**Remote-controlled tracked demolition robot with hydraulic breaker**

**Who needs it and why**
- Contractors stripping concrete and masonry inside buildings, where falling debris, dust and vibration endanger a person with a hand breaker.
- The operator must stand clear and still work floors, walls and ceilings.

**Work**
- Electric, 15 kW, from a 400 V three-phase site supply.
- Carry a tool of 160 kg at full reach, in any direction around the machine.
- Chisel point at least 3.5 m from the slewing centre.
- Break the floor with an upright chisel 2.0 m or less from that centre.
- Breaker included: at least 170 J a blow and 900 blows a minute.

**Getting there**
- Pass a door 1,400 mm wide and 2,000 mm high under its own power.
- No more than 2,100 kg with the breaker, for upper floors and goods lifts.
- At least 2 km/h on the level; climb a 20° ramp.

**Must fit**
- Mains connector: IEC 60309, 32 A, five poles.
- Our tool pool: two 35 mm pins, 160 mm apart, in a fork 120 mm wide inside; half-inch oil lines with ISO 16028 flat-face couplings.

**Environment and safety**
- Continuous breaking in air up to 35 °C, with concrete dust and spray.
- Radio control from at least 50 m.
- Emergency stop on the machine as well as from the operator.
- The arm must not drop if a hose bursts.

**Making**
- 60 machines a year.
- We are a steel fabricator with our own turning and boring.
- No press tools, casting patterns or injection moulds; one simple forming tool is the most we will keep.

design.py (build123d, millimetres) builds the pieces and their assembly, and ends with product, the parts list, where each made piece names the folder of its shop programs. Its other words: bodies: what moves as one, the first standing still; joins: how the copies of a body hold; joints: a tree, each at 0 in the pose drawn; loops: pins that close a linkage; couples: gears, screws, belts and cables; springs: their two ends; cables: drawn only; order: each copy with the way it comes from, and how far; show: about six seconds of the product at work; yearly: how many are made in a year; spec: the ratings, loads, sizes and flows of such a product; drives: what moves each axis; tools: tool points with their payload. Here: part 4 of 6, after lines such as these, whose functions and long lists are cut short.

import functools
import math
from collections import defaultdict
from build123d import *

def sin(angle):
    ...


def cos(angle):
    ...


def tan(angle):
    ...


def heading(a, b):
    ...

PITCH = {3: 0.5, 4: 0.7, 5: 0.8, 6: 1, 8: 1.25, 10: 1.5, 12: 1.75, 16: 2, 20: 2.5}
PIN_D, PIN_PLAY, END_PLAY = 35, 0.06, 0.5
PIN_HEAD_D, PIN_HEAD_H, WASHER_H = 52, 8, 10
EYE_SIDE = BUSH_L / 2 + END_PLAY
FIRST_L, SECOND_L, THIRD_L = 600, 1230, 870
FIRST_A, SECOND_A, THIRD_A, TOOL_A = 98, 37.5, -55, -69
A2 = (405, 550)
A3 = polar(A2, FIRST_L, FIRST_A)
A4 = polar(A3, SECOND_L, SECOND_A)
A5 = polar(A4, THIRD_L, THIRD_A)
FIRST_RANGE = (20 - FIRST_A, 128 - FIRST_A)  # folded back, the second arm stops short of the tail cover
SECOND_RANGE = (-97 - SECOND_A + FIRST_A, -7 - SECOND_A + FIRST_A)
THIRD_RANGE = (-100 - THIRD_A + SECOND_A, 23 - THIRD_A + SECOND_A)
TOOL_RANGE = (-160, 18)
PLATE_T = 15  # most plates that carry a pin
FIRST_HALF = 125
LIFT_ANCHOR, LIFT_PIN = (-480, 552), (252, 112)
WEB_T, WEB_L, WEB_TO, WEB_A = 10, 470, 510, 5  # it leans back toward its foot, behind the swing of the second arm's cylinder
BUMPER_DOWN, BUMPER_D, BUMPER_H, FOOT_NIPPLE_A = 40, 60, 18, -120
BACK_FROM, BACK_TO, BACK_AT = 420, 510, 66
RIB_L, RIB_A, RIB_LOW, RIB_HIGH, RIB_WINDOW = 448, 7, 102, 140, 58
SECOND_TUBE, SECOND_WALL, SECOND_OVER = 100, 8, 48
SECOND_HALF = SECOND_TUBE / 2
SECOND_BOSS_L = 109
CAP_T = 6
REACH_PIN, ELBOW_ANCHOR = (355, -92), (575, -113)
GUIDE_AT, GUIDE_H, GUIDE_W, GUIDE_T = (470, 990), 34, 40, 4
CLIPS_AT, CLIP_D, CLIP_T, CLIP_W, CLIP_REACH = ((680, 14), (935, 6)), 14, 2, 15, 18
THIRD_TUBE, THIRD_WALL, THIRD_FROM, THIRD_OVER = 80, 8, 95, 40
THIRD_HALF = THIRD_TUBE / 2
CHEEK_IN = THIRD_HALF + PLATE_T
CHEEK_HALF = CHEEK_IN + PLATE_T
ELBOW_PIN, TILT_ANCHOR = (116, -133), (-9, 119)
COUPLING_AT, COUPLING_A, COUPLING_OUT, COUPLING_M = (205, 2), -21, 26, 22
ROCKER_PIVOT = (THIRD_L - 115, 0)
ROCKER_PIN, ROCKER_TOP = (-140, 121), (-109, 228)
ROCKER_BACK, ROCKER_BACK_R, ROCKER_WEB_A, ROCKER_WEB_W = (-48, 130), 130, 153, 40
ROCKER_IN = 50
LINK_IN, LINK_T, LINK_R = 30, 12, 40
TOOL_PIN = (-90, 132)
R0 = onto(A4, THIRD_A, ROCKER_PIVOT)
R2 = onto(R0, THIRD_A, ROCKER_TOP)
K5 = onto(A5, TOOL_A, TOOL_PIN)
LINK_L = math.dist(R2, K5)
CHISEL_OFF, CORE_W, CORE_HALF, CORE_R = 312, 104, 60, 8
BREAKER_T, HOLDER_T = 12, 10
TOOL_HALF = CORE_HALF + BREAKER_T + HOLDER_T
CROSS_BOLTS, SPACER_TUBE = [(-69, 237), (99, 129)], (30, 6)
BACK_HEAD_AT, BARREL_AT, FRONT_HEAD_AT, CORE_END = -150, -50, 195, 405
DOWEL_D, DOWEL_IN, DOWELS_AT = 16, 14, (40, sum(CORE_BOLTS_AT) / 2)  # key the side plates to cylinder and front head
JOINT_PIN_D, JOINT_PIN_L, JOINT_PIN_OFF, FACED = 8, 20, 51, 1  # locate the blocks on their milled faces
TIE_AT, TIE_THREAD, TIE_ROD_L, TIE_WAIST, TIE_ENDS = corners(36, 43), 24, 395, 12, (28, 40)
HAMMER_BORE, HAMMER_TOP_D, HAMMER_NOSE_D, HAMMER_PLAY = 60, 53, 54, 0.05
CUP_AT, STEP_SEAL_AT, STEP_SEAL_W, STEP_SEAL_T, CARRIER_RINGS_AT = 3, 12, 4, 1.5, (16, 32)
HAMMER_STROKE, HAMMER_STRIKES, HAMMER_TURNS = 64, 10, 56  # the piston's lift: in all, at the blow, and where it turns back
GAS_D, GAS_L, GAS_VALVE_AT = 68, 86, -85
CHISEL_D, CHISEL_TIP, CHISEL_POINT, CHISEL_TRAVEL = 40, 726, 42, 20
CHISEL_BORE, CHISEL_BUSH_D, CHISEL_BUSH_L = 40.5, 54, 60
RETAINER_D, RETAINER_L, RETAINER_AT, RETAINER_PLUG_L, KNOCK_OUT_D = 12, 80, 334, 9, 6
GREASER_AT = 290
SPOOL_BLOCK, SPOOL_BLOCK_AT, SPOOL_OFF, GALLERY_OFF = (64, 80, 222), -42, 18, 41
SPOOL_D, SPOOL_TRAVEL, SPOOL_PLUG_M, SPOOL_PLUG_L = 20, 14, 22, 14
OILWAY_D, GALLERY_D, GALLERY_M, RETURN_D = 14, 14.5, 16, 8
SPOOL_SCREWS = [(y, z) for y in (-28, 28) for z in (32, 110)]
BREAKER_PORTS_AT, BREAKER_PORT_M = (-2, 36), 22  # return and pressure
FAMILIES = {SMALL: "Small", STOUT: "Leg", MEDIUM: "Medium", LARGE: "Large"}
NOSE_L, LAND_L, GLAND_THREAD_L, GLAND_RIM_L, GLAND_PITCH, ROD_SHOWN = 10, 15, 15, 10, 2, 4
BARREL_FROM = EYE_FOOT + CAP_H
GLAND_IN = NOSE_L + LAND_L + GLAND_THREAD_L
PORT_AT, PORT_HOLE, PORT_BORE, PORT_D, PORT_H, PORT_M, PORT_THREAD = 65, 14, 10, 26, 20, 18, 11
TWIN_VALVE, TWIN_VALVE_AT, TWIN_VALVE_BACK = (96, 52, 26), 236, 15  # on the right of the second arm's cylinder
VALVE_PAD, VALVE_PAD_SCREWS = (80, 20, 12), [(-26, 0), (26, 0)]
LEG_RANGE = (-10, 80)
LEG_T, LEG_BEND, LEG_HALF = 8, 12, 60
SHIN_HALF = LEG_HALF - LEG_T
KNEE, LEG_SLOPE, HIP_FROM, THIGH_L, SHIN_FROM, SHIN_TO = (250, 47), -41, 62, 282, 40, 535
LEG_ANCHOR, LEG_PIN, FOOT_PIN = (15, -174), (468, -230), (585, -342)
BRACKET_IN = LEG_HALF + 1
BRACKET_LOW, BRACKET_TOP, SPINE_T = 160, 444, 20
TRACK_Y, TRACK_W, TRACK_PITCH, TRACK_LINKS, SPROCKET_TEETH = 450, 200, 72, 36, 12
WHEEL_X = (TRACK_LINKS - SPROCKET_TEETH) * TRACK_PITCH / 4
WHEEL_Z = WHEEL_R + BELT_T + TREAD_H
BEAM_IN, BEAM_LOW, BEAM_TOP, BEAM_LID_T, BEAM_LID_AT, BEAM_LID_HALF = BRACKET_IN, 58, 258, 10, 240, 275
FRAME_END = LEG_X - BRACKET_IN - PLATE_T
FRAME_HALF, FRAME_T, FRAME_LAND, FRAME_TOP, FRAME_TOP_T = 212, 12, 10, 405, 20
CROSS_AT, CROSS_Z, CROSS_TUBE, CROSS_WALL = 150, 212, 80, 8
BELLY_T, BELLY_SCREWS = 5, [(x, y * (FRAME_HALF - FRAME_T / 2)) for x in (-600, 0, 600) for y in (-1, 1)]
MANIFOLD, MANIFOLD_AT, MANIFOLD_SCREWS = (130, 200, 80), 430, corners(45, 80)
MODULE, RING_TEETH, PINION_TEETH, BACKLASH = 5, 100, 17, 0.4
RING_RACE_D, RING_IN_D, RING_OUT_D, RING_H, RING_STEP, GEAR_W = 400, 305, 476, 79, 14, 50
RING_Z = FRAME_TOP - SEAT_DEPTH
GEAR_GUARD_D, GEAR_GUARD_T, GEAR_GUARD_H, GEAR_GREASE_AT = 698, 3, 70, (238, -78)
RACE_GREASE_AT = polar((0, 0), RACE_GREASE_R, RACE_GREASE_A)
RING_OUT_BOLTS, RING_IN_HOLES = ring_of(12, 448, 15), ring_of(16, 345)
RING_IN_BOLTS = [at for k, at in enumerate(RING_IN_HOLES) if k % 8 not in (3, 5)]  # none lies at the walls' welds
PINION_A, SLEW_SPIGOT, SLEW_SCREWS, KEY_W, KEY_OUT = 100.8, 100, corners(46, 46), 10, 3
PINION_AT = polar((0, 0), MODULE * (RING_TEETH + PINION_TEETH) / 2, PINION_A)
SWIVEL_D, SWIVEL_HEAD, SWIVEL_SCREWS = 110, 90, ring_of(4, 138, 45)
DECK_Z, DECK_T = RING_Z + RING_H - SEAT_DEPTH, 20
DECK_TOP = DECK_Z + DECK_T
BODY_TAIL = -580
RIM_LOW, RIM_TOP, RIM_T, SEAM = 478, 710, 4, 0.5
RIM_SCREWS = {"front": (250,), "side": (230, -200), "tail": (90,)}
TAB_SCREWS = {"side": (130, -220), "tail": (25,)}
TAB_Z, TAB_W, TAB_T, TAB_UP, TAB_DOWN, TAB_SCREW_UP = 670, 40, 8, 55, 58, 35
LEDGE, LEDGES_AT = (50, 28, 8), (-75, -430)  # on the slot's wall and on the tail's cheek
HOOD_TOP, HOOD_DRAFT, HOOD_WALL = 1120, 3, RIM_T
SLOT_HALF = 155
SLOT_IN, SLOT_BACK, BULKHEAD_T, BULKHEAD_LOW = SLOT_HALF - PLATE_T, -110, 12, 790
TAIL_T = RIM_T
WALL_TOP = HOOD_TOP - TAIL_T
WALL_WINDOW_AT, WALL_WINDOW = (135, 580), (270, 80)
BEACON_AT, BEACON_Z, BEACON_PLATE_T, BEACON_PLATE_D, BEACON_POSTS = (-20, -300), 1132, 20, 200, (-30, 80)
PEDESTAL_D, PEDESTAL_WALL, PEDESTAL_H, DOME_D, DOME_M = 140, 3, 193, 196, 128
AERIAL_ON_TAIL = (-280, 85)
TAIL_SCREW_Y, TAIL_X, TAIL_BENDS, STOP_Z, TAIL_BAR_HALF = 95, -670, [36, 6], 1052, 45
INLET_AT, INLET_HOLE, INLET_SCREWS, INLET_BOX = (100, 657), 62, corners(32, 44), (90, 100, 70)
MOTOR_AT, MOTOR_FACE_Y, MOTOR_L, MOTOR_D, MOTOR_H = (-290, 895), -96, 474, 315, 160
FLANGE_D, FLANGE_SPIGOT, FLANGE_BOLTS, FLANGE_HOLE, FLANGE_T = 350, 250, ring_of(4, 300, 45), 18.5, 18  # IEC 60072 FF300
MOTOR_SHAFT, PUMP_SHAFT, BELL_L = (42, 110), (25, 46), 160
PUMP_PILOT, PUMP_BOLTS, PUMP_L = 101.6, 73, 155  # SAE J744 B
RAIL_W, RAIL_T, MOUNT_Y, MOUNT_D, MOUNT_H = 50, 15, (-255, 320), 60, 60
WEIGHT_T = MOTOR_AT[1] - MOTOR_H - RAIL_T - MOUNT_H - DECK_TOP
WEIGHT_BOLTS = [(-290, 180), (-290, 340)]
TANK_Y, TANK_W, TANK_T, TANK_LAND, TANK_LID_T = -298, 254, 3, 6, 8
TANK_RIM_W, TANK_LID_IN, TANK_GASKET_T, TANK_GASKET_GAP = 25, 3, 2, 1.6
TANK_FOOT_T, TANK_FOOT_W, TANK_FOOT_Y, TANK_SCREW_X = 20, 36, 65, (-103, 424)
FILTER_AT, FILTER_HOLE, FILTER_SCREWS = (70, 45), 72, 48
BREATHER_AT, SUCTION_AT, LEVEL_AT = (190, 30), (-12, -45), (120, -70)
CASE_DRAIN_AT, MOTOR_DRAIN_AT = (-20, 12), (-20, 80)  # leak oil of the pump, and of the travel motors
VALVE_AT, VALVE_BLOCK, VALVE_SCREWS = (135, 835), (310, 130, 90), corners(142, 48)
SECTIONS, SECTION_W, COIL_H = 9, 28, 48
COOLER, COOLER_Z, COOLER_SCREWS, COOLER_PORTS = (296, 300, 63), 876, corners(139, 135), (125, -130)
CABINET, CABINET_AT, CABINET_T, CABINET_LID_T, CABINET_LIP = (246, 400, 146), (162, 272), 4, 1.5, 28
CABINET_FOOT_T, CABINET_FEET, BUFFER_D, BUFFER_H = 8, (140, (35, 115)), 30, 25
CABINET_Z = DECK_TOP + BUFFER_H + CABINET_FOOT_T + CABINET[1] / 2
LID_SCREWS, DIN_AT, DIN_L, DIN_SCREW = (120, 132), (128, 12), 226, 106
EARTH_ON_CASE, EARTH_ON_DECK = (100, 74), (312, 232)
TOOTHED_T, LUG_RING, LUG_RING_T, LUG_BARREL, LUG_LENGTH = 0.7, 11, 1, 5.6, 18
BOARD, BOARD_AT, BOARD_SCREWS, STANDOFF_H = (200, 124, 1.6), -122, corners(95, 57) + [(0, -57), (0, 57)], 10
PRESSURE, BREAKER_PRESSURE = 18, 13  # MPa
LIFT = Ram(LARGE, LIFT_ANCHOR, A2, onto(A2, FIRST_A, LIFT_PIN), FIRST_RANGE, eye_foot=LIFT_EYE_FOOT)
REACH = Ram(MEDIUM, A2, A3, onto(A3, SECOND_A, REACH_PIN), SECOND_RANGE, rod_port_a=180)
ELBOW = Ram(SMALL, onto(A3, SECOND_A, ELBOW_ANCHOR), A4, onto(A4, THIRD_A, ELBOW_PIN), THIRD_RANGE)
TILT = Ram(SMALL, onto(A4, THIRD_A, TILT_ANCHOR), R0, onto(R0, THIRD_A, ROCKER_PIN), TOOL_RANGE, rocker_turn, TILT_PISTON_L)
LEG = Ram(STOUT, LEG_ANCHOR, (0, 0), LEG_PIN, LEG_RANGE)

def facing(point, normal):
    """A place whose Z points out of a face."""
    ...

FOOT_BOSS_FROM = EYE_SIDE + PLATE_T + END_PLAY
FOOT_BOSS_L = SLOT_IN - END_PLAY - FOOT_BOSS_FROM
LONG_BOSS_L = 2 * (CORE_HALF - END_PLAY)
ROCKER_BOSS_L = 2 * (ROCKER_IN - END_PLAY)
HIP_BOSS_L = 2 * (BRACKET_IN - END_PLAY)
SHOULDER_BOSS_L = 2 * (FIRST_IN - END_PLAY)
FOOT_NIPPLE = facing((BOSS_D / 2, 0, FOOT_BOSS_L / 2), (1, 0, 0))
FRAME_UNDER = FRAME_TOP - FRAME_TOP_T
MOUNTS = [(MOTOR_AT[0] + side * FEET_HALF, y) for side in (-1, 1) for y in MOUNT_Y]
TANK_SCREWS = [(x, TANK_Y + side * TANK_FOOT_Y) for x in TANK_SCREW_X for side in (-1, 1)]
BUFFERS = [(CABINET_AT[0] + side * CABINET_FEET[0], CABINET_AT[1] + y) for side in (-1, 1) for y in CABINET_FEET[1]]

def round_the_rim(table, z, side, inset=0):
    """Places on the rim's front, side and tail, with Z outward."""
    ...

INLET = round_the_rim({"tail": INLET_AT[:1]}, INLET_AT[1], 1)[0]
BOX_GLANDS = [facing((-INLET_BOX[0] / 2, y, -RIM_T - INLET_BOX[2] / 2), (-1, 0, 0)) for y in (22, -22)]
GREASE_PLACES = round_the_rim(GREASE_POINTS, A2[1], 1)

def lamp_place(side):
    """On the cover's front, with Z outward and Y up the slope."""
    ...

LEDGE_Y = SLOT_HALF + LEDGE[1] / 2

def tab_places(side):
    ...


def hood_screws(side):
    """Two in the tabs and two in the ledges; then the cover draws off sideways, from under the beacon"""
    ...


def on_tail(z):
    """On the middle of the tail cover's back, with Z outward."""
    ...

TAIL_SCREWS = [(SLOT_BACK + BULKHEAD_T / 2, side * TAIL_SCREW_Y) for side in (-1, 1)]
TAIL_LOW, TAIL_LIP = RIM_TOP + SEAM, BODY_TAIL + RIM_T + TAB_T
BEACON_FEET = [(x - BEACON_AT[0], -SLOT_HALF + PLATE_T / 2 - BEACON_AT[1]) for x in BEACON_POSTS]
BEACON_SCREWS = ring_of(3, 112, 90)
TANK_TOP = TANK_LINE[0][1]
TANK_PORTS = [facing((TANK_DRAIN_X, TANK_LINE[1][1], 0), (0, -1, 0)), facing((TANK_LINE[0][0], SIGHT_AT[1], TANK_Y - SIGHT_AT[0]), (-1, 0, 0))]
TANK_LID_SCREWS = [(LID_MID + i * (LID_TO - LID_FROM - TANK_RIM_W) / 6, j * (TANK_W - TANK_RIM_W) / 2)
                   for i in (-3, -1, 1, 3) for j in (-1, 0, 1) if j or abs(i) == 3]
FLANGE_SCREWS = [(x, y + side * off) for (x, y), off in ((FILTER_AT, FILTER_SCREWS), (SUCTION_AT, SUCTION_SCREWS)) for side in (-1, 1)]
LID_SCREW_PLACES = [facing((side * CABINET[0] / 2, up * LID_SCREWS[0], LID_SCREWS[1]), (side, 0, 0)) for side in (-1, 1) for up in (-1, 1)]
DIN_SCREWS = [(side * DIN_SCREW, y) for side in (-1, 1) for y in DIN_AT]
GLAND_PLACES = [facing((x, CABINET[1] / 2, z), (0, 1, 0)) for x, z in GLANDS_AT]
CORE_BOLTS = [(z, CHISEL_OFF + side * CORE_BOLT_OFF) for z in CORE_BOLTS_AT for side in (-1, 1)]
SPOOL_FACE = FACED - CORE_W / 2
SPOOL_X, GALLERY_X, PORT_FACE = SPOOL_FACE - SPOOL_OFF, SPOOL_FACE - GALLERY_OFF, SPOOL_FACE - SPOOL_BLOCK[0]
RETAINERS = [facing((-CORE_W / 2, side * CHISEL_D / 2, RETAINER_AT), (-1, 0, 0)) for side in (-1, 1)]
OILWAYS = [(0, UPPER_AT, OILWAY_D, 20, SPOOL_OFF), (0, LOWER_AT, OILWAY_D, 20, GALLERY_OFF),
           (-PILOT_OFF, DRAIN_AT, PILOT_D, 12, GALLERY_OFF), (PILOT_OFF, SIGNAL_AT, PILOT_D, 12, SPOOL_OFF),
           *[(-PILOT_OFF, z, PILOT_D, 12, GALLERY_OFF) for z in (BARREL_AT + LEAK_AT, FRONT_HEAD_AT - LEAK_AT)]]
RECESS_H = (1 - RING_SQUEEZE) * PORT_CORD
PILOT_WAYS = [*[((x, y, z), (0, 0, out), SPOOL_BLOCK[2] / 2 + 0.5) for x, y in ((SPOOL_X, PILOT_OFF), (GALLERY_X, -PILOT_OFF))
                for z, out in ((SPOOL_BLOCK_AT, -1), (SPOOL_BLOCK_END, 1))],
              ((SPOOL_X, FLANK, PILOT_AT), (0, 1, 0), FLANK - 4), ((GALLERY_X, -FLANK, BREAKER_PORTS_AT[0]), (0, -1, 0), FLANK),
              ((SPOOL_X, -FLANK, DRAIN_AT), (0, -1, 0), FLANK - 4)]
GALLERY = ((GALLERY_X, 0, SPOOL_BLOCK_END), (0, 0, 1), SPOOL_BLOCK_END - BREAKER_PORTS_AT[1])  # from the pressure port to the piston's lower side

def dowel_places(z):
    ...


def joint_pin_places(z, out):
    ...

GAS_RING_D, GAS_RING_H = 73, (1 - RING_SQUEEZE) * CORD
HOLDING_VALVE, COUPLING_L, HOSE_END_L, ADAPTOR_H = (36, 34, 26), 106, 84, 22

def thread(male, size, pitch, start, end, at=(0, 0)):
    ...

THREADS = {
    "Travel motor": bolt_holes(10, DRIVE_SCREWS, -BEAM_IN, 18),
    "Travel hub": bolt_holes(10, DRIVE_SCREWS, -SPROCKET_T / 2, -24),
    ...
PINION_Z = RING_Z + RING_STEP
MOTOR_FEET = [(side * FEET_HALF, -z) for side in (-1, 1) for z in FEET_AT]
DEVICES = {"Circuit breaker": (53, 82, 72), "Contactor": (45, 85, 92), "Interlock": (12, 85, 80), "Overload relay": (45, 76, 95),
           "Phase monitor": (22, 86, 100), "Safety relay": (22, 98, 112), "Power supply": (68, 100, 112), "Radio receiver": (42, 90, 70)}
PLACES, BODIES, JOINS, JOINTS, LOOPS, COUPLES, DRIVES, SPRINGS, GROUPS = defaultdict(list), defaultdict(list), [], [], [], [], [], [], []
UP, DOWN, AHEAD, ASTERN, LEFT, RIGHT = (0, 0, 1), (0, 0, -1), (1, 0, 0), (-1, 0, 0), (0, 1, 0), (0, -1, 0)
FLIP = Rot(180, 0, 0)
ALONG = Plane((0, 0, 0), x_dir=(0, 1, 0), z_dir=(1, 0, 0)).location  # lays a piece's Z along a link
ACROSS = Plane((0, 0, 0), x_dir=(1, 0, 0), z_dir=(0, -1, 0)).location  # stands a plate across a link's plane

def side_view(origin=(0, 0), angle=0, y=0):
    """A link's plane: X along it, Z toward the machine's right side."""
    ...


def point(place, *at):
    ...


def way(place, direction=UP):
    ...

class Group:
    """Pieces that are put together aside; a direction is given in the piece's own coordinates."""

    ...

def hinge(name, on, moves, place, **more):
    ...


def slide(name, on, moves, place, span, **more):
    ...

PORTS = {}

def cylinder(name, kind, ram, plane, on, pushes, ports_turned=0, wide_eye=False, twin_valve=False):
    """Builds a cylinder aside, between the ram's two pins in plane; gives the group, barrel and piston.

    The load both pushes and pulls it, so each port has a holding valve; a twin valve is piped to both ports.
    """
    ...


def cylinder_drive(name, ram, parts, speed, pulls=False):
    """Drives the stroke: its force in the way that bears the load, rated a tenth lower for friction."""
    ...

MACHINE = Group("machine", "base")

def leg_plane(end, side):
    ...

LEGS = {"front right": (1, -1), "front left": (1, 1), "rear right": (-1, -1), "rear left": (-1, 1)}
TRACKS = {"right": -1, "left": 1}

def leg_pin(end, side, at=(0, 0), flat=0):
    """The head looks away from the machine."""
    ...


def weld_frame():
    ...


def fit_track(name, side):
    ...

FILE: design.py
def fit_leg(name, end, side):
    m, plane, body = MACHINE, leg_plane(end, side), f"{name} leg"
    ram, *parts = cylinder(body, "Leg", LEG, plane, "base", body)
    m.take(ram, way(plane, AHEAD), 200)
    m.pin("Chassis pin", leg_pin(end, side, LEG_ANCHOR, 180), "base", "black")
    knee_pin, ankle_pin = (leg_pin(end, side, at, 180 + LEG_SLOPE) for at in (LEG_PIN, FOOT_PIN))
    g = Group(body, body)
    shins = [g.put("Left shin", plane)]
    shins.append(g.put("Right shin", plane, weld=shins[0]))
    g.collars("Shin collar", plane * Pos(*LEG_PIN), SHIN_HALF - LEG_T, shins)
    for place in (knee_pin, ankle_pin):
        g.keeper("Shin pin", place, shins[end * side > 0])
    thighs = [g.put("Left thigh", plane, DOWN, weld=shins[0])]
    thighs.append(g.put("Right thigh", plane, weld=[shins[1], thighs[0]]))
    seat = plane * Pos(0, 0, -HIP_BOSS_L / 2)
    g.bushes(g.put("Hip boss", seat, DOWN, 140, weld=thighs), seat, HIP_BOSS_L)
    m.take(g, way(plane, (cos(70), sin(70), 0)), 500)
    m.pin("Hip pin", leg_pin(end, side, flat=180), "base", "black")
    m.pin("Shin pin", knee_pin, body, "black")
    foot, ankle = Group(f"{name} foot", f"{name} foot"), plane * Pos(*FOOT_PIN)
    pad = foot.put("Foot pad", ankle)
    for s in (-1, 1):
        foot.put("Foot ear", ankle * Pos(0, 0, s * (SHIN_HALF - LEG_T - END_PLAY - PLATE_T / 2)), LEFT, weld=pad)
    m.take(foot, DOWN, 120)
    m.pin("Shin pin", ankle_pin, body, "black")
    hinge(body, "base", body, plane, range=list(LEG_RANGE))
    hinge(foot.body, body, foot.body, ankle, slack=True)
    cylinder_drive(body, LEG, parts, 60, pulls=True)


def fit_slew():
    m, seat = MACHINE, Pos(0, 0, FRAME_TOP)
    m.put("Leg manifold", Pos(MANIFOLD_AT, 0, FRAME_UNDER), DOWN)
    m.several("Screw M8x35", [seat * Pos(MANIFOLD_AT + x, y) for x, y in MANIFOLD_SCREWS])
    m.unit("Swivel body", "Swivel spindle", seat, "turret")
    m.several("Screw M10x30", [seat * Pos(x, y, 14) for x, y in SWIVEL_SCREWS], 160)
    m.put("Belly plate", Pos(0, 0, BRACKET_LOW - BELLY_T / 2), DOWN, 150)
    m.several("Screw M6x16", [Pos(x, y, BRACKET_LOW - BELLY_T) * FLIP for x, y in BELLY_SCREWS])
    ring, _ = m.unit("Slew outer ring", "Slew inner ring", Pos(0, 0, RING_Z), "turret")
    m.several("Screw M12x65", [Pos(x, y, RING_Z + RING_STEP + GEAR_W - 14) for x, y in RING_OUT_BOLTS], 80)
    return ring


FIRST, SECOND, THIRD, TOOL = side_view(A2, FIRST_A), side_view(A3, SECOND_A), side_view(A4, THIRD_A), side_view(A5, TOOL_A)
ROCKS, LINK = side_view(R0, THIRD_A), side_view(R2, heading(R2, K5))
# The arm's pins have their heads on the left: (piece, the link that holds it, where on that link, the way that its flat looks)
ARM_PINS = {name: (piece, link * Pos(*at) * Rot(0, 0, flat)) for name, (piece, link, at, flat) in {
    "lift anchor": ("Link pin", side_view(), LIFT_ANCHOR, -90), "foot": ("Foot pin", side_view(), A2, 90),
    "lift": ("Shoulder pin", FIRST, LIFT_PIN, -90), "shoulder": ("Shoulder pin", FIRST, (FIRST_L, 0), 180),
    "reach": ("Link pin", SECOND, REACH_PIN, 90), "elbow anchor": ("Link pin", SECOND, ELBOW_ANCHOR, 90),
    "elbow": ("Elbow pin", THIRD, (0, 0), 0), "elbow rod": ("Cheek pin", THIRD, ELBOW_PIN, 120), "tilt anchor": ("Cheek pin", THIRD, TILT_ANCHOR, -90),
    "rocker": ("Link pin", ROCKS, (0, 0), 135), "tilt": ("Link pin", ROCKS, ROCKER_PIN, 0), "link": ("Link pin", ROCKS, ROCKER_TOP, -90),
    "tool": ("Tool pin", TOOL, (0, 0), 90), "tool link": ("Tool pin", TOOL, TOOL_PIN, -45)}.items()}


def weld_deck():
    g = Group("deck", "turret")
    deck = g.put("Deck", Pos(0, 0, DECK_Z + DECK_T / 2))
    walls = [g.put(name, side_view(y=s * (SLOT_HALF - PLATE_T / 2)), LEFT, weld=deck) for name, s in (("Right wall", -1), ("Left wall", 1))]
    g.put("Bulkhead", Plane((SLOT_BACK + BULKHEAD_T / 2, 0, 0), x_dir=(0, 1, 0), z_dir=(1, 0, 0)).location, LEFT, 400, weld=walls)
    lugs = [g.put("Anchor lug", side_view(LIFT_ANCHOR, y=s * (ROCKER_IN + PLATE_T / 2)), LEFT, weld=deck) for s in (1, -1)]
    g.collars("Lug collar", side_view(LIFT_ANCHOR), ROCKER_IN, lugs)
    g.keeper(*ARM_PINS["lift anchor"], lugs[0], "Yellow pin keeper")
    g.keeper(*ARM_PINS["foot"], walls[1], "Yellow pin keeper")
    for s, wall in zip((-1, 1), walls):
        g.put("Foot lug", side_view(A2, y=s * (EYE_SIDE + PLATE_T / 2)), LEFT, weld=deck)
        butt = Pos(SLOT_BACK - PLATE_T / 2 * sin(RIB_A), s * (SLOT_HALF - PLATE_T / 2), DECK_TOP)
        g.put("Cover ledge", Pos(LEDGES_AT[0], s * LEDGE_Y, WALL_TOP - LEDGE[2] / 2), (0, s, 0), 30, weld=wall)
        g.put("Deck rib", butt * Rot(0, 0, s * RIB_A) * ACROSS, LEFT, weld=[deck, wall])
    MACHINE.take(g)
    MACHINE.several("Screw M12x45", [Pos(x, y, DECK_TOP) for x, y in RING_IN_BOLTS], body="turret")
    MACHINE.several("Large nipple", [Pos(*at, DECK_TOP) for at in (GEAR_GREASE_AT, RACE_GREASE_AT)], 30, "turret")
    hinge("slew", "base", "turret", Pos(0, 0, DECK_Z))


def fit_slew_motor(ring):
    g, seat = Group("slew drive", "turret"), Pos(*PINION_AT, DECK_TOP)
    shaft = Pos(0, 0, PINION_Z - DECK_TOP) * Rot(0, 0, PINION_A)
    motor = g.unit("Slew motor", "Slew motor shaft", seat, "pinion", moved=shaft)
    pinion = g.put("Pinion", seat * shaft, DOWN, 60, "pinion")
    g.put("End washer", seat * shaft * FLIP, UP, 20, "pinion")
    g.put("End screw", seat * shaft * FLIP * Pos(0, 0, WASHER_H), UP, 40, "pinion")
    MACHINE.take(g, UP, 150)
    MACHINE.several("Screw M12x35", [seat * Pos(x, y, 16) for x, y in SLEW_SCREWS], 260, "turret")
    hinge("slew pinion", "turret", "pinion", seat)
    COUPLES.append({"follows": "slew pinion", "drive": "slew", "ratio": RING_TEETH / PINION_TEETH, "between": [pinion, ring]})
    DRIVES.append({"joint": "slew", "by": motor, "rated": 3000, "peak": 3900, "speed": 45, "brake": True})


def fit_first_arm():
    m, g = MACHINE, Group("first arm", "first arm")
    front = FIRST * Pos(WEB_TO, 0) * Rot(0, 0, -WEB_A)
    web = g.put("First web", front * Pos(0, WEB_T / 2) * ACROSS * FLIP)
    sides = [g.put("First side", FIRST * Pos(0, 0, s * (FIRST_HALF - PLATE_T / 2)), (0, 0, s), weld=web) for s in (-1, 1)]
    g.put("First back", FIRST * Pos(0, BACK_AT - WEB_T) * ACROSS, DOWN, weld=sides)
    for name in ("lift", "shoulder"):
        g.keeper(*ARM_PINS[name], sides[0], "Yellow pin keeper")
    seats = [FIRST * Rot(0, 0, FOOT_NIPPLE_A) * turn * Pos(0, 0, -FOOT_BOSS_FROM - FOOT_BOSS_L) for turn in (Pos(), FLIP)]
    bosses = [g.put("Foot boss", seat, DOWN, 130, weld=side) for seat, side in zip(seats, sides)]
    for boss, seat in zip(bosses, seats):
        g.bushes(boss, seat, FOOT_BOSS_L)
        g.put("Grease nipple", seat * FOOT_NIPPLE, UP, 20)
    g.put("Bumper", front * Pos(-BUMPER_DOWN, 0) * ACROSS, UP, 30)
    lift, *lifts = cylinder("lift", "Lift", LIFT, side_view(), "turret", "first arm", -90, wide_eye=True)
    reach, *reaches = cylinder("reach", "Reach", REACH, side_view(), "first arm", "second arm", 90, twin_valve=True)
    g.take(lift, way(PORTS["lift"], DOWN), 200)
    g.pin(*ARM_PINS["lift"], "first arm")
    m.take(g, way(PORTS["lift"]), 1200)
    m.pin(*ARM_PINS["lift anchor"], "turret", nipple="Grease adaptor")
    m.take(reach, AHEAD, 300)
    m.pin(*ARM_PINS["foot"], "turret", nipple="Large adaptor")
    hinge("first arm", "turret", "first arm", FIRST, range=list(FIRST_RANGE))
    cylinder_drive("lift", LIFT, lifts, 90, pulls=True)
    cylinder_drive("reach", REACH, reaches, 110)


def fit_second_arm():
    m, g = MACHINE, Group("second arm", "second arm")
    tube = g.put("Second tube", SECOND)
    for x, s in ((-SECOND_OVER, -1), (SECOND_L + SECOND_OVER, 1)):
        g.put("Second cap", SECOND * Pos(x + s * CAP_T / 2, 0) * ALONG, (0, 0, s), weld=tube)
    seats = [("Shoulder boss", SECOND * Pos(0, 0, -SHOULDER_BOSS_L / 2), SHOULDER_BOSS_L),
             ("Second boss", SECOND * Pos(SECOND_L, 0, -SECOND_BOSS_L / 2), SECOND_BOSS_L)]
    bosses = [g.put(piece, seat, UP, 180, weld=tube) for piece, seat, _ in seats]
    lugs = [g.put("Second lug", SECOND * Pos(0, 0, s * (SECOND_HALF + PLATE_T / 2)), (0, 0, s), weld=tube) for s in (-1, 1)]
    for at in (REACH_PIN, ELBOW_ANCHOR):
        g.collars("Lug collar", SECOND * Pos(*at), SECOND_HALF, lugs)
    for name in ("reach", "elbow anchor"):
        g.keeper(*ARM_PINS[name], lugs[0], "Yellow pin keeper")
    for x in GUIDE_AT:
        g.put("Hose guide", SECOND * Pos(x, 0) * Rot(0, 90, 0), LEFT, 100, weld=tube)
    for boss, (_, seat, length) in zip(bosses, seats):
        g.bushes(boss, seat, length)
    for at in CLIPS_AT:
        for turn in (Pos(), Rot(0, 180, 0)):
            g.put("Hose clip", SECOND * Pos(*at) * turn * Pos(0, 0, SECOND_HALF), UP, 20)
            g.put("Button screw M6x16", SECOND * Pos(*at) * turn * Pos(0, 0, SECOND_HALF + CLIP_T), UP, 30)
    m.take(g, way(SECOND, LEFT), 300)
    m.pin(*ARM_PINS["shoulder"], "first arm")
    m.pin(*ARM_PINS["reach"], "second arm", "black")
    hinge("second arm", "first arm", "second arm", SECOND, range=list(SECOND_RANGE))


def coupling_place(side):
    """On a cheek's lug; Z points down the arm."""
    return THIRD * Pos(*COUPLING_AT, side * (CHEEK_HALF + COUPLING_OUT)) * Rot(0, 0, COUPLING_A) * ALONG * Rot(0, 0, 90 - 90 * side)


def fit_third_arm():
    m, g = MACHINE, Group("third arm", "third arm")
    tube = g.put("Third tube", THIRD)
    for x, s in ((THIRD_FROM, -1), (THIRD_L + THIRD_OVER, 1)):
        g.put("Third cap", THIRD * Pos(x + s * CAP_T / 2, 0) * ALONG, (0, 0, s), weld=tube)
    seats = [("Third boss", THIRD * Pos(*ROCKER_PIVOT, -ROCKER_BOSS_L / 2), ROCKER_BOSS_L),
             ("Long boss", THIRD * Pos(THIRD_L, 0, -LONG_BOSS_L / 2), LONG_BOSS_L)]
    bosses = [g.put(piece, seat, UP, 130, weld=tube) for piece, seat, _ in seats]
    ears = [g.put("Third ear", THIRD * Pos(0, 0, s * (THIRD_HALF + PLATE_T / 2)), (0, 0, s), weld=tube) for s in (-1, 1)]
    g.collars("Ear collar", THIRD * Pos(*TILT_ANCHOR), THIRD_HALF, ears)
    cheeks = [g.put("Third cheek", THIRD * Pos(0, 0, s * (CHEEK_IN + PLATE_T / 2)), (0, 0, s), weld=ear) for s, ear in zip((-1, 1), ears)]
    g.collars("Cheek collar", THIRD * Pos(*ELBOW_PIN), CHEEK_IN, cheeks)
    hubs = [g.put("Cheek boss", THIRD * turn * Pos(0, 0, CHEEK_HALF), UP, 30, weld=cheek) for turn, cheek in zip((FLIP, Pos()), cheeks)]
    for s, cheek in zip((-1, 1), cheeks):
        g.put("Coupling lug", coupling_place(s), LEFT, 30, weld=cheek)
    for name, holder in (("elbow", hubs[0]), ("elbow rod", cheeks[0]), ("tilt anchor", cheeks[0])):
        g.keeper(*ARM_PINS[name], holder)
    for boss, (_, seat, length) in zip(bosses, seats):
        g.bushes(boss, seat, length)
    for s in (-1, 1):
        g.put("Quick coupling", coupling_place(s) * Pos(0, 0, PLATE_T / 2), UP, 40)
    elbow, *elbows = cylinder("elbow", "Elbow", ELBOW, side_view(), "second arm", "third arm", 180)
    m.take(elbow, way(SECOND, RIGHT), 200)
    m.pin(*ARM_PINS["elbow anchor"], "second arm", "black")
    m.take(g, way(SECOND, AHEAD), 400)
    m.pin(*ARM_PINS["elbow"], "third arm", "black")
    m.pin(*ARM_PINS["elbow rod"], "third arm", "black")
    hinge("third arm", "second arm", "third arm", THIRD, range=list(THIRD_RANGE))
    cylinder_drive("elbow", ELBOW, elbows, 90)


def fit_linkage():
    m = MACHINE
    tilt, *tilts = cylinder("tilt", "Tilt", TILT, side_view(), "third arm", "rocker")
    m.take(tilt, way(THIRD, LEFT), 200)
    m.pin(*ARM_PINS["tilt anchor"], "third arm", "black")
    g = Group("rocker", "rocker")
    web = g.put("Rocker web", ROCKS * Pos(*ROCKER_BACK) * Rot(0, 0, ROCKER_WEB_A) * Pos(ROCKER_BACK_R - WEB_T, 0) * Rot(0, 90, 0))
    sides = [g.put("Rocker", ROCKS * Pos(0, 0, s * (ROCKER_IN + PLATE_T / 2)), (0, 0, s), weld=web) for s in (-1, 1)]
    g.collars("Link collar", ROCKS * Pos(*ROCKER_PIN), ROCKER_IN, sides)
    for name in ("rocker", "tilt", "link"):
        g.keeper(*ARM_PINS[name], sides[0])
    m.take(g, way(ROCKS, LEFT), 350)
    for name in ("rocker", "tilt"):
        m.pin(*ARM_PINS[name], "rocker", "black")
    g = Group("link", "link")
    web = g.put("Link web", LINK * ACROSS)
    sides = [g.put("Link side", LINK * Pos(0, 0, s * (LINK_IN + LINK_T / 2)), (0, 0, s), weld=web) for s in (-1, 1)]
    seats = [("Rocker boss", LINK * Pos(0, 0, -ROCKER_BOSS_L / 2), ROCKER_BOSS_L),
             ("Link boss", LINK * Pos(LINK_L, 0, -LONG_BOSS_L / 2), LONG_BOSS_L)]
    bosses = [g.put(piece, seat, UP, 130, weld=sides) for piece, seat, _ in seats]
    for boss, (_, seat, length) in zip(bosses, seats):
        g.bushes(boss, seat, length)
    m.take(g, way(LINK, LEFT), 200)
    m.pin(*ARM_PINS["link"], "rocker", "black")
    hinge("rocker", "third arm", "rocker", ROCKS)
    hinge("link", "rocker", "link", LINK)
    cylinder_drive("tilt", TILT, tilts, 90)


CORE = TOOL * Pos(0, CHISEL_OFF) * ALONG


def on_distributor(y, z):
    return CORE * Pos(PORT_FACE, y, z) * Rot(0, -90, 0)

def fit_breaker():
    m, g = MACHINE, Group("breaker", "breaker")
    front = g.put("Front head", CORE)
    g.put("Thrust bush", CORE, UP, 170, press=front)
    g.put("Chisel bush", CORE * Pos(0, 0, CORE_END - CHISEL_BUSH_L), UP, 80, press=front)
    g.put("Chisel", CORE * Rot(0, 0, 90), UP, 200, "chisel")
    g.several("Retainer", [CORE * place * Pos(0, 0, -RETAINER_PLUG_L - RETAINER_L) for place in RETAINERS], 110)
    g.several("Retainer plug", [CORE * place for place in RETAINERS], 20)
    g.several("Tie rod", [CORE * Pos(x, y, FRONT_HEAD_AT + TIE_THREAD - 2) * FLIP * Pos(0, 0, TIE_ROD_L) for x, y in TIE_AT], 40)
    core = Group("breaker cylinder", "breaker")
    block = core.put("Breaker cylinder", CORE)
    for place in joint_pin_places(BARREL_AT, -1) + joint_pin_places(FRONT_HEAD_AT, 1):
        core.put("Joint pin", CORE * place * Pos(0, 0, -JOINT_PIN_L / 2), UP, 30, press=block)
    piston = None
    for name, place in (("Lower", CORE * Pos(0, 0, FRONT_HEAD_AT) * FLIP), ("Upper", CORE * Pos(0, 0, BARREL_AT))):
        carrier = Group(f"{name.lower()} carrier", "breaker")
        carrier.put(f"{name} carrier", place)
        carrier.seat(f"{name} hammer seal", place * Pos(0, 0, CUP_AT))
        carrier.seat(f"{name} step O-ring", place * Pos(0, 0, STEP_SEAL_AT + STEP_SEAL_W / 2))
        carrier.seat(f"{name} step seal", place * Pos(0, 0, STEP_SEAL_AT))
        for at in CARRIER_RINGS_AT:
            carrier.seat("Carrier O-ring", place * Pos(0, 0, at + 2))
        core.take(carrier, way(place, DOWN), 120)
        piston = piston or core.put("Hammer piston", CORE, DOWN, 330, "piston")
    core.seat("Gas O-ring", CORE * Pos(0, 0, BARREL_AT + GAS_RING_H / 2))
    g.take(core, way(CORE, DOWN), 450)
    g.put("Back head", CORE, DOWN, 140)
    g.several("Tie nut", [CORE * Pos(x, y, BACK_HEAD_AT) * FLIP for x, y in TIE_AT], 40)
    for z, holder in zip(DOWELS_AT, (block, front)):
        for place in dowel_places(z):
            g.put("Dowel", CORE * place * Pos(0, 0, -DOWEL_IN), UP, 30, press=holder)
    g.put("Gas valve", CORE * Pos(CORE_W / 2, 0, GAS_VALVE_AT) * Rot(0, 90, 0), UP, 20)
    g.put("Chisel greaser", CORE * Pos(CORE_W / 2, 0, GREASER_AT) * Rot(0, 90, 0), UP, 20)
    valve, spool = Group("distributor", "breaker"), CORE * Pos(SPOOL_X, 0, 0)
    housing = valve.put("Distributor", CORE)
    for mouth, out, _ in PILOT_WAYS:
        valve.put("Pilot plug", CORE * facing(mouth, out), UP, 20, press=housing)
    valve.put("Gallery plug", CORE * facing(*GALLERY[:2]), UP, 20)
    valve.put("Spool", spool * Pos(0, 0, SPOOL_TRAVEL), DOWN, 160, "spool")
    valve.put("Spool plug", spool * Pos(0, 0, SPOOL_BLOCK_AT) * FLIP, UP, 20)
    for y, z, diameter, *_ in OILWAYS:
        valve.seat("Oilway O-ring" if diameter == OILWAY_D else "Pilot O-ring", CORE * facing((SPOOL_FACE - RECESS_H / 2, y, z), AHEAD))
    g.take(valve, way(CORE, ASTERN), 100)
    g.several("Screw M8x80", [on_distributor(y, z) for y, z in SPOOL_SCREWS], 90)
    g.several("Breaker adaptor", [on_distributor(0, z) for z in BREAKER_PORTS_AT], 20)
    for s, turn in ((-1, FLIP), (1, Pos())):
        side = Group(f"breaker side {'left' if s < 0 else 'right'}", "breaker")
        wall = side.put("Breaker plate", TOOL * Pos(0, 0, s * (CORE_HALF + BREAKER_T / 2)))
        holder = side.put("Tool holder", TOOL * Pos(0, 0, s * (TOOL_HALF - HOLDER_T / 2)), (0, 0, s), weld=wall)
        for name in ("tool", "tool link") if s < 0 else ():
            side.keeper(*ARM_PINS[name], holder)
        if s > 0:
            sling = Group("lifting lug", "breaker")
            sling.put("Lifting lug", TOOL, ASTERN, 40, weld=sling.put("Cross spacer", TOOL * Pos(*CROSS_BOLTS[0], -CORE_HALF)))
            g.take(sling, way(TOOL), 130)
            g.put("Cross spacer", TOOL * Pos(*CROSS_BOLTS[1], -CORE_HALF), UP, 130)
        g.take(side, way(TOOL, (0, 0, s)), 60)
        g.several("Bolt M16x30", [TOOL * Pos(*at) * turn * Pos(0, 0, CORE_HALF + BREAKER_T) for at in CORE_BOLTS], 40)
    g.several("Bolt M16x170", [TOOL * Pos(*at, CORE_HALF + BREAKER_T) for at in CROSS_BOLTS], 190)
    g.several("Lock nut M16", [TOOL * Pos(*at, -CORE_HALF - BREAKER_T) * FLIP for at in CROSS_BOLTS], 30)
    m.take(g, way(TOOL, (cos(45), sin(45), 0)), 300)
    m.pin(*ARM_PINS["tool"], "breaker")
    m.pin(*ARM_PINS["tool link"], "breaker")
    hinge("tool", "third arm", "breaker", TOOL, range=list(TOOL_RANGE))
    LOOPS.append({"between": ["link", "breaker"], "at": point(TOOL, *TOOL_PIN, 0), "axis": way(TOOL)})
    slide("blow", "breaker", "piston", CORE * FLIP, [0, HAMMER_STROKE])
    slide("chisel", "breaker", "chisel", CORE * Pos(0, 0, CORE_END) * FLIP, [0, CHISEL_TRAVEL], holds_by="load",
          after={"blow": HAMMER_STRIKES})  # pressed on the work, the chisel itself lifts the piston so far
    slide("spool", "breaker", "spool", spool, [-SPOOL_TRAVEL, 0], holds_by="load")  # without oil it lies thrown over
    lift = BREAKER_PRESSURE * math.pi / 4 * (HAMMER_BORE**2 - HAMMER_NOSE_D**2)
    DRIVES.append({"joint": "blow", "by": [block, piston], "rated": round(lift, -2), "peak": round(lift, -2), "speed": 8100})


MOTOR = side_view(MOTOR_AT, y=MOTOR_FACE_Y)


def fit_power_pack():
    m, top = MACHINE, DECK_TOP + WEIGHT_T
    m.body = "turret"
    for name, s in (("Right weight", -1), ("Left weight", 1)):
        m.put(name, Pos(0, 0, DECK_TOP))
        m.several("Screw M16x180", [Pos(x, s * y, top) for x, y in WEIGHT_BOLTS], 200)
    m.several("Motor mount", [Pos(x, y, top) for x, y in MOUNTS])
    g = Group("power pack", "turret")
    motor = g.unit("Motor", "Motor shaft", MOTOR, "pump shaft")
    g.put("Coupling", MOTOR, UP, 120, "pump shaft")
    g.put("Bell housing", MOTOR, UP, 160)
    g.several("Screw M16x50", [MOTOR * Pos(x, y, 14) for x, y in FLANGE_BOLTS])
    for x, y in FLANGE_BOLTS:
        seat = MOTOR * Pos(x, y, -FLANGE_T) * FLIP
        g.step([g.copy("Nut M16", seat)], None, 0, path=[way(MOTOR, (0, 0, -22)), way(MOTOR, (x, 0, 0))])
    g.unit("Pump", "Pump shaft", MOTOR * Pos(0, 0, BELL_L), "pump shaft", UP, 60)
    g.several("Screw M12x35", [MOTOR * Pos(s * PUMP_BOLTS, 0, BELL_L + 14) for s in (-1, 1)])
    for x in sorted({x for x, _ in MOUNTS}):
        g.put("Motor rail", Pos(x, 0, top + MOUNT_H + RAIL_T / 2), DOWN, 100)
    for x, z in MOTOR_FEET:
        g.put("Bolt M12x30", MOTOR * Pos(x, 18 - MOTOR_H, z) * Rot(-90, 0, 0), UP, 32)
    m.take(g, (-cos(30), 0, sin(30)), 700)
    for x, y in MOUNTS:
        m.put("Bolt M12x30", Pos(x, y, top + MOUNT_H + RAIL_T), UP, 32)
    hinge("pump", "turret", "pump shaft", MOTOR)
    DRIVES.append({"joint": "pump", "by": motor, "rated": 49, "peak": 110, "speed": 2930 * 6})


TANK_LID = Pos(0, TANK_Y, TANK_TOP + 2 * TANK_LID_T + TANK_GASKET_GAP)
VALVES = Plane((VALVE_AT[0], SLOT_HALF, VALVE_AT[1]), x_dir=(-1, 0, 0), z_dir=(0, 1, 0)).location
CASE = Plane((*CABINET_AT, CABINET_Z), x_dir=(-1, 0, 0), z_dir=(0, 1, 0)).location


def fit_hydraulics():
    m, g = MACHINE, Group("tank", "turret")
    shell = g.put("Tank shell", side_view(y=TANK_Y))
    rim = g.put("Tank rim", Pos(0, TANK_Y, TANK_TOP + TANK_LID_T / 2), weld=shell)
    for s in (-1, 1):
        g.put("Tank side", side_view(y=TANK_Y - s * (TANK_W + TANK_T) / 2), (0, 0, s), weld=[shell, rim])
        g.put("Tank foot", Pos(0, TANK_Y + s * TANK_FOOT_Y, DECK_TOP + TANK_FOOT_T / 2), DOWN, weld=shell)
    drain, sight = (side_view(y=TANK_Y) * place for place in TANK_PORTS)
    for place in (drain, sight):
        g.put("Port boss", place, UP, 30, weld=shell)
    g.put("Sight glass", sight * Pos(0, 0, PORT_H), UP, 20)
    g.put("Drain plug", drain * Pos(0, 0, PORT_H), UP, 20)
    g.put("Tank gasket", TANK_LID * Pos(0, 0, -TANK_LID_T - TANK_GASKET_GAP / 2))
    g.put("Tank lid", TANK_LID * Pos(0, 0, -TANK_LID_T / 2))
    g.several("Screw M6x20", [TANK_LID * Pos(*at) for at in TANK_LID_SCREWS])
    for name, at in (("Return filter", FILTER_AT), ("Strainer", SUCTION_AT), ("Breather", BREATHER_AT), ("Level switch", LEVEL_AT),
                     ("Drain adaptor", CASE_DRAIN_AT), ("Drain adaptor", MOTOR_DRAIN_AT)):
        g.put(name, TANK_LID * Pos(*at), UP, 400)
    g.several("Screw M8x20", [TANK_LID * Pos(*at, 10) for at in FLANGE_SCREWS], 90)
    m.take(g, (0, -cos(30), sin(30)), 500)
    m.several("Screw M10x35", [Pos(x, y, DECK_TOP + TANK_FOOT_T) for x, y in TANK_SCREWS])
    m.put("Valve block", VALVES)
    m.several("Screw M10x100", [VALVES * Pos(x, y, VALVE_BLOCK[2]) for x, y in VALVE_SCREWS], 110)


DIN_ROWS = (["Contactor", "Contactor", "Interlock", "Contactor", "Circuit breaker"],
            ["Overload relay", "Phase monitor", "Safety relay", "Power supply", "Radio receiver"])


def earth_point(group, place, fastener):
    """A lug on a toothed washer, which bites through the paint."""
    group.put("Toothed washer", place, UP, 20)
    group.put("Earth lug", place * Pos(0, 0, TOOTHED_T), UP, 20)
    group.put(fastener, place * Pos(0, 0, TOOTHED_T + LUG_RING_T), UP, 20)


def fit_cabinet():
    m, g, floor = MACHINE, Group("cabinet", "turret"), CASE * Pos(0, 0, CABINET_T)
    case = g.put("Cabinet case", CASE)
    for s in (-1, 1):
        g.put("Cabinet side", CASE * Pos(s * (CABINET[0] - CABINET_T) / 2, 0) * ALONG, (0, 0, s), 30, weld=case)
    for y in CABINET_FEET[1]:
        g.put("Cabinet foot", Pos(CABINET_AT[0], CABINET_AT[1] + y, DECK_TOP + BUFFER_H + CABINET_FOOT_T / 2), DOWN, weld=case)
    for k, (y, names) in enumerate(zip(DIN_AT, DIN_ROWS), 1):
        row, x = Group(f"rail {k}", "turret"), -sum(DEVICES[name][0] + 0.5 for name in names) / 2
        rail = row.put("DIN rail", floor * Pos(0, y))
        for name in names:
            row.put(name, floor * Pos(x + DEVICES[name][0] / 2, y), AHEAD, DIN_L + 20, clamp=rail)
            x += DEVICES[name][0] + 0.5
        g.take(row, way(CASE), 200)
    g.several("Screw M4x5", [floor * Pos(x, y, 1) for x, y in DIN_SCREWS])
    earth_point(g, floor * Pos(*EARTH_ON_CASE) * Rot(0, 0, 180), "Screw M6x16")
    earth_point(g, CASE * Pos(*EARTH_ON_CASE) * Rot(0, 0, -90) * FLIP, "Nut M6")
    g.several("Standoff", [floor * Pos(x, BOARD_AT + y) for x, y in BOARD_SCREWS])
    g.put("Controller board", floor * Pos(0, BOARD_AT, STANDOFF_H))
    g.several("Screw M3x6", [floor * Pos(x, BOARD_AT + y, STANDOFF_H + BOARD[2]) for x, y in BOARD_SCREWS])
    g.several("Cable gland", [CASE * place for place in GLAND_PLACES])
    lid = Group("cabinet lid", "turret")
    lid.put("Cabinet gasket", CASE, DOWN, 40, glue=lid.put("Cabinet lid", CASE))
    g.take(lid, way(CASE), 60)
    for pair in (LID_SCREW_PLACES[:2], LID_SCREW_PLACES[2:]):
        g.several("Button screw M4x6", [CASE * place * Pos(0, 0, CABINET_LID_T) for place in pair], 12)
    earth_point(m, Pos(*EARTH_ON_DECK, DECK_TOP) * Rot(0, 0, 180), "Screw M6x16")
    m.several("Buffer", [Pos(x, y, DECK_TOP) for x, y in BUFFERS])
    m.take(g, LEFT, 300)
    m.several("Screw M8x16", [Pos(x, y, DECK_TOP + BUFFER_H + CABINET_FOOT_T) for x, y in BUFFERS], 20)


BEACON = Pos(*BEACON_AT, BEACON_Z + BEACON_PLATE_T)


def fit_covers():
    m = MACHINE
    for name, s in (("Right", -1), ("Left", 1)):
        g = Group(f"{name.lower()} rim", "turret")
        g.put(f"{name} rim", Pos())
        for tab in tab_places(s):
            g.put("Cover tab", tab, DOWN, 50)
            g.put("Button screw M8x12", tab * Pos(0, TAB_Z - RIM_TOP, RIM_T), UP, 30)
        if s > 0:
            g.put("Mains inlet", INLET, UP, 60)
            g.put("Inlet box", INLET, DOWN, 60)
            g.several("Screw M5x16", [INLET * Pos(x, y, 6) for x, y in INLET_SCREWS], 70)
            for gland, place in zip(("Cable gland", "Earth gland"), BOX_GLANDS):
                g.put(gland, INLET * place, UP, 20)
            for place in GREASE_PLACES:
                g.put("Bulkhead nipple", place, UP, 30)
        m.take(g, (0, s, 0), 500)
        for place in round_the_rim(RIM_SCREWS, DECK_Z + DECK_T / 2, s):
            under_inlet = s > 0 and place.position.X < BODY_TAIL + 1  # the trailing cable's grip hooks into this eye
            m.put("Eye bolt" if under_inlet else "Button screw M8x16", place, UP, 30)
    g, core = Group("tail cover", "turret"), on_tail(COOLER_Z)
    cover = g.put("Tail cover", Pos())
    g.put("Tail bar", Plane((TAIL_LIP - TAB_T / 2, 0, 0), x_dir=LEFT, z_dir=AHEAD).location, RIGHT, 50, weld=cover)
    for s in (-1, 1):
        cheek = g.put("Tail cheek", side_view(y=s * (SLOT_HALF - TAIL_T / 2)), (0, 0, -s), 30, weld=cover)
        g.put("Cover ledge", Pos(LEDGES_AT[1], s * LEDGE_Y, WALL_TOP - LEDGE[2] / 2), (0, s, 0), 30, weld=cheek)
    g.put("Oil cooler", core * Pos(0, 0, -TAIL_T), DOWN, 600)
    g.several("Button screw M8x16", [core * Pos(*at) for at in COOLER_SCREWS], 30)
    g.put("Stop button", on_tail(STOP_Z), UP, 60)
    g.put("Aerial", Pos(*AERIAL_ON_TAIL, HOOD_TOP))
    m.take(g, UP, 500)
    m.several("Button screw M8x12", [round_the_rim({"tail": TAB_SCREWS["tail"]}, TAB_Z, s)[0] for s in (-1, 1)], 30)
    m.several("Button screw M6x16", [Pos(x, y, HOOD_TOP) for x, y in TAIL_SCREWS])
    g, top = Group("beacon", "turret"), BEACON * Pos(0, 0, PEDESTAL_H + CAP_T)
    base = g.put("Beacon plate", BEACON * Pos(0, 0, -BEACON_PLATE_T / 2))
    tube = g.put("Pedestal", BEACON, weld=base)
    g.put("Pedestal foot", BEACON, weld=[base, tube])
    g.put("Pedestal top", top * Pos(0, 0, -CAP_T / 2), weld=tube)
    for x in BEACON_POSTS:
        g.put("Beacon foot", Pos(x, PLATE_T / 2 - SLOT_HALF, (WALL_TOP + BEACON_Z) / 2), DOWN, 30, weld=base)
    g.put("Beacon base", top)
    g.several("Screw M5x20", [top * Pos(x, y, 15) for x, y in BEACON_SCREWS])
    g.unit("Beacon dome", "Beacon guard", top, None)
    m.take(g)
    m.several("Screw M8x50", [BEACON * Pos(*at) for at in BEACON_FEET])
    for name, s in (("Right", -1), ("Left", 1)):
        g = Group(f"{name.lower()} cover", "turret")
        cover = g.put(f"{name} cover", Pos())
        lamp = g.unit("Work lamp", "Lamp glass", lamp_place(s), None, UP, 60)
        JOINS.append([lamp[0], cover, "glue"])
        for place in sum(hood_screws(s), []):
            g.put("Cover sleeve", place * Pos(0, 0, -HOOD_WALL), UP, 15, press=cover)
        m.take(g, (0, s, 0), 400)
        for places in hood_screws(s):
            m.several("Hood screw", places, 30)


weld_frame()
for track_name, track_side in TRACKS.items():
    fit_track(track_name, track_side)
for leg_name, leg_corner in LEGS.items():
    fit_leg(leg_name, *leg_corner)
slew_ring = fit_slew()
weld_deck()
fit_slew_motor(slew_ring)
fit_first_arm()
fit_second_arm()
fit_third_arm()
fit_linkage()
fit_breaker()
fit_power_pack()
fit_hydraulics()
fit_cabinet()
fit_covers()


for size_family, size_name in FAMILIES.items():
    THREADS[f"{size_name} gland"] = [thread(True, size_family[3], GLAND_PITCH, NOSE_L + LAND_L, GLAND_IN - 4)]
for ram_name, ram_sizes in (("Lift", LIFT), ("Reach", REACH), ("Elbow", ELBOW), ("Tilt", TILT), ("Leg", LEG)):
    mouth = BARREL_FROM + ram_sizes.barrel_l
    THREADS[f"{ram_name} barrel"] = [thread(False, ram_sizes.family[3], GLAND_PITCH, mouth, mouth - GLAND_THREAD_L)]


THREADS["Front head"] = [thread(False, 16, PITCH[16], FRONT_HEAD_AT, FRONT_HEAD_AT + TIE_THREAD, at) for at in TIE_AT]


def copies(piece, shape):
    return [place * shape for place in PLACES[piece]]


# ---------------------------------------------------------------- hoses and wiring


def on(body, place, *points):
    """Points of a route that move with a body; a point may carry its direction as three more numbers."""
    return [(body, Vector(point(place, *p[:3])), Vector(way(place, p[3:])) if p[3:] else None) for p in points]


def route(diameter, *stretches, finish="black rubber"):
    stops = [stop for stretch in stretches for stop in stretch]
    through = []
    for k, (body, at, ahead) in enumerate(stops):
        chords = [(b[1] - a[1]).normalized() for a, b in zip(stops[max(k - 1, 0):], stops[max(k, 1):k + 2])]
        ahead = sum(chords, Vector()) if ahead is None else ahead
        through.append([body, [round(v, 1) for v in at], [round(v, 3) for v in ahead.normalized()]])
    return {"d": diameter, "finish": finish, "through": through}


def inside(*points):
    return on("turret", Pos(), *points)


def below(*points):
    return on("base", Pos(), *points)


# Outside diameters. Bores of 8, 10, 12 and 16 keep the oil under 7 m/s, and the suction hose's 38 under 1 m/s.
HOSE, TRACK_HOSE, TOOL_HOSE, MAIN_HOSE, SUCTION_HOSE, PIPE, PILOT_PIPE, GREASE_LINE = 14, 17, 20, 22, 50, 12, 6, 6
POWER_CABLE, HARNESS, LEAD, WIRE = 17, 11, 6, 4
RAMS = {"lift": LIFT, "reach": REACH, "elbow": ELBOW, "tilt": TILT, **{f"{corner} leg": LEG for corner in LEGS}}
FUNCTIONS = ["legs", "left track", "right track", "slew", "reach", "elbow", "breaker", "tilt", "lift"]  # valve sections, front to rear
VALVE_LOW, VALVE_TOP = VALVE_AT[1] - VALVE_BLOCK[1] / 2, VALVE_AT[1] + VALVE_BLOCK[1] / 2
CROSSING = SLOT_BACK - 16  # hoses and leads cross the body behind the slot
CLEAR_OF_ARM = 1.5 * SECTION_W  # the swivel's hoses enter the slot behind the first arm's sweep


def across(height, toward):
    return inside(*[(CROSSING, y * toward, height, 0, toward, 0) for y in (-130, 130)])


def section_x(function):
    return VALVE_AT[0] + (SECTIONS // 2 - FUNCTIONS.index(function)) * SECTION_W


def from_valve(function, side, back=0):
    """Down from a section's port and through the wall's window into the arm's slot."""
    x, y, z = section_x(function), SLOT_HALF + 44 - 20 * side, WALL_WINDOW_AT[1] + 18 * side
    return inside((x, y, VALVE_LOW, *DOWN), (x - back / 3, y + 32, z + 66, -back / 200, 0, -1), (x - back, SLOT_HALF - 8, z, -back / 80, -1, 0))


def to_valve(name, face, side):
    """A hose's end on a cylinder's holding valve."""
    top = RAMS[name].family[1] / 2 + PORT_H + HOLDING_VALVE[2]
    long = HOLDING_VALVE[0] / 2
    return on(f"{name} barrel", PORTS[name], {"front": (top - 7, 10 * side, PORT_AT + long, *DOWN), "back": (top - 12, 8 * side, PORT_AT - long, *UP),
                                              "top": (top, 8 * side, PORT_AT, *ASTERN)}[face])


def twin_valve_port(across, end):
    """A port in the upper or lower end of the second arm's holding valve; lines run upward there."""
    out = REACH.family[1] / 2 + VALVE_PAD[2] + TWIN_VALVE[2] / 2
    return on("reach barrel", PORTS["reach"], (out, across, TWIN_VALVE_AT + end * TWIN_VALVE[0] / 2, *UP))


def up_the_arm(function, side, lane):
    """Along the first arm's back, in an arch over its head, and through the second arm's first guide."""
    wide, narrow, high = -side * (60 + 18 * lane), -side * (8 + 17 * lane), SECOND_HALF + 13
    return (from_valve(function, side) + inside((230, -wide, 570 - 14 * lane, *AHEAD))
            + on("first arm", FIRST, (140, 56, wide, 1, -tan(WEB_A), 0), (BACK_TO, 34, wide, *AHEAD), (FIRST_L + 50, 78 + 14 * lane, 0.9 * wide))
            + on("second arm", SECOND, (70, 118 + 14 * lane, 0.6 * wide), (290, high + 4, narrow), (GUIDE_AT[0], high, narrow, *AHEAD)))


def arm_hoses(side):
    """One of each pair; side is -1 on the right. Z of a link points to the right."""
    z, high, coupling, port = -side, SECOND_HALF + 13, coupling_place(-side), on_distributor(0, BREAKER_PORTS_AT[side < 0])
    sag, clipped = 118 if side < 0 else 175, SECOND_HALF + CLIP_T + CLIP_D / 2
    return [
        route(HOSE, up_the_arm("tilt", side, 0), on("second arm", SECOND, (GUIDE_AT[1], high, 8 * z, *AHEAD), (1190, 140, 14 * z)),
              on("third arm", THIRD, (-118, 62, 18 * z), (-58, 180, 18 * z), (22, 244, 14 * z)), to_valve("tilt", "top", side)),
        route(TOOL_HOSE, up_the_arm("breaker", side, 1), on("second arm", SECOND, (GUIDE_AT[1], high, 25 * z, *AHEAD), (1120, 84, 72 * z)),
              on("third arm", THIRD, (-78, 40, 102 * z), (20, 74, 104 * z)), on("third arm", coupling, (0, 0, -PLATE_T / 2 - 8, *UP))),
        route(TOOL_HOSE, on("third arm", coupling, (0, 0, PLATE_T / 2 + COUPLING_L + HOSE_END_L, *UP)),
              on("third arm", THIRD, (620, -sag, 104 * z), (810, 12 - sag, 84 * z)),
              on("breaker", TOOL, (82, 10, 30 * z), (BREAKER_PORTS_AT[side < 0] + 12, 110, 10 * z)), on("breaker", port, (0, 0, ADAPTOR_H, *DOWN))),
        route(HOSE, up_the_arm("elbow", side, 2),
              on("second arm", SECOND, (570, high - 3, 56 * z), *[(x, y + CLIP_REACH, clipped * z, *AHEAD) for x, y in CLIPS_AT],
                 (1055, -110, 92 * z), (975, -262, 80 * z), (800, -255, 34 * z)),
              to_valve("elbow", "front", -side)),
        route(TRACK_HOSE, from_valve("reach", side), inside((190, 20, 545 + 10 * side), (280, 9 * side - 58, 522)),
              on("first arm", FIRST, (30, 30, 58 - 9 * side, 1, -1, 0)), twin_valve_port(9 * side - 23, -1)),
        route(TOOL_HOSE, from_valve("lift", side), inside((-70, 100, 600 + 12 * side)), to_valve("lift", "front", side))]


def leg_hose(name, end, side, flow):
    """Along the frame's lower corner, across to the window, and in one bend to the valve. The run across bends as the cylinder swings, so the hose doesn't twist."""
    y, z, outward = side * (174 - 8 * flow), BRACKET_LOW + 20 - 8 * flow, end * side
    if end > 0:
        x = MANIFOLD_AT - 10 * flow
        start = below((x, side * MANIFOLD[1] / 2, 345, 0, side, 0), (x, y, 270, *DOWN))
    else:
        start = below(*[(x, side * (82 - 8 * flow), 345, *ASTERN) for x in (MANIFOLD_AT - MANIFOLD[0] / 2, -300)])
    window = on(f"{name} barrel", PORTS[name], (54 - 3 * flow, -outward * (BRACKET_IN + PLATE_T / 2), -19 - 8 * flow, 0, outward, 0))
    return route(HOSE, start, below((end * (FRAME_END - 170), y, z, end, 0, 0)), window, to_valve(name, "back", flow * outward))


def lower_hoses(side):
    """Slew motor, and the swivel's passages to a track and to the legs on one side."""
    track, x = f"{'left' if side > 0 else 'right'} track", section_x("slew")
    hoses = [route(HOSE, inside((x, SLOT_HALF + 44 - 20 * side, VALVE_LOW, *DOWN), (PINION_AT[0] + 35, PINION_AT[1] - 52, 665 + 15 * side, *ASTERN))),
             route(HOSE, from_valve("legs", side, CLEAR_OF_ARM), inside((SWIVEL_HEAD / 2, -28, 528 + 10 * side, *ASTERN))),
             route(HOSE, below((SWIVEL_D / 2 - 2, 14 * side, 330, *AHEAD), (MANIFOLD_AT - MANIFOLD[0] / 2, 14 * side, 345, *AHEAD)))]
    for flow in (-1, 1):
        hoses += [route(TRACK_HOSE, from_valve(track, flow, CLEAR_OF_ARM), inside((SWIVEL_HEAD / 2, 14 + 14 * side, 528 + 10 * flow, *ASTERN))),
                  route(TRACK_HOSE, below((3 - SWIVEL_D / 2, 18 * side, 310 + 12 * flow, *ASTERN), (-260, 50 * side, 285 + 10 * flow),
                                    (-384, (FRAME_HALF - 6) * side, CROSS_Z + 9 * flow, 0, side, 0),
                                    (48 - WHEEL_X, (TRACK_Y - BEAM_IN - 105) * side, WHEEL_Z + 26 + 9 * flow, 0, side, 0)))]
    for corner, (end, leg_side) in LEGS.items():
        hoses += [leg_hose(f"{corner} leg", end, side, flow) for flow in (-1, 1) if leg_side == side]
    return hoses
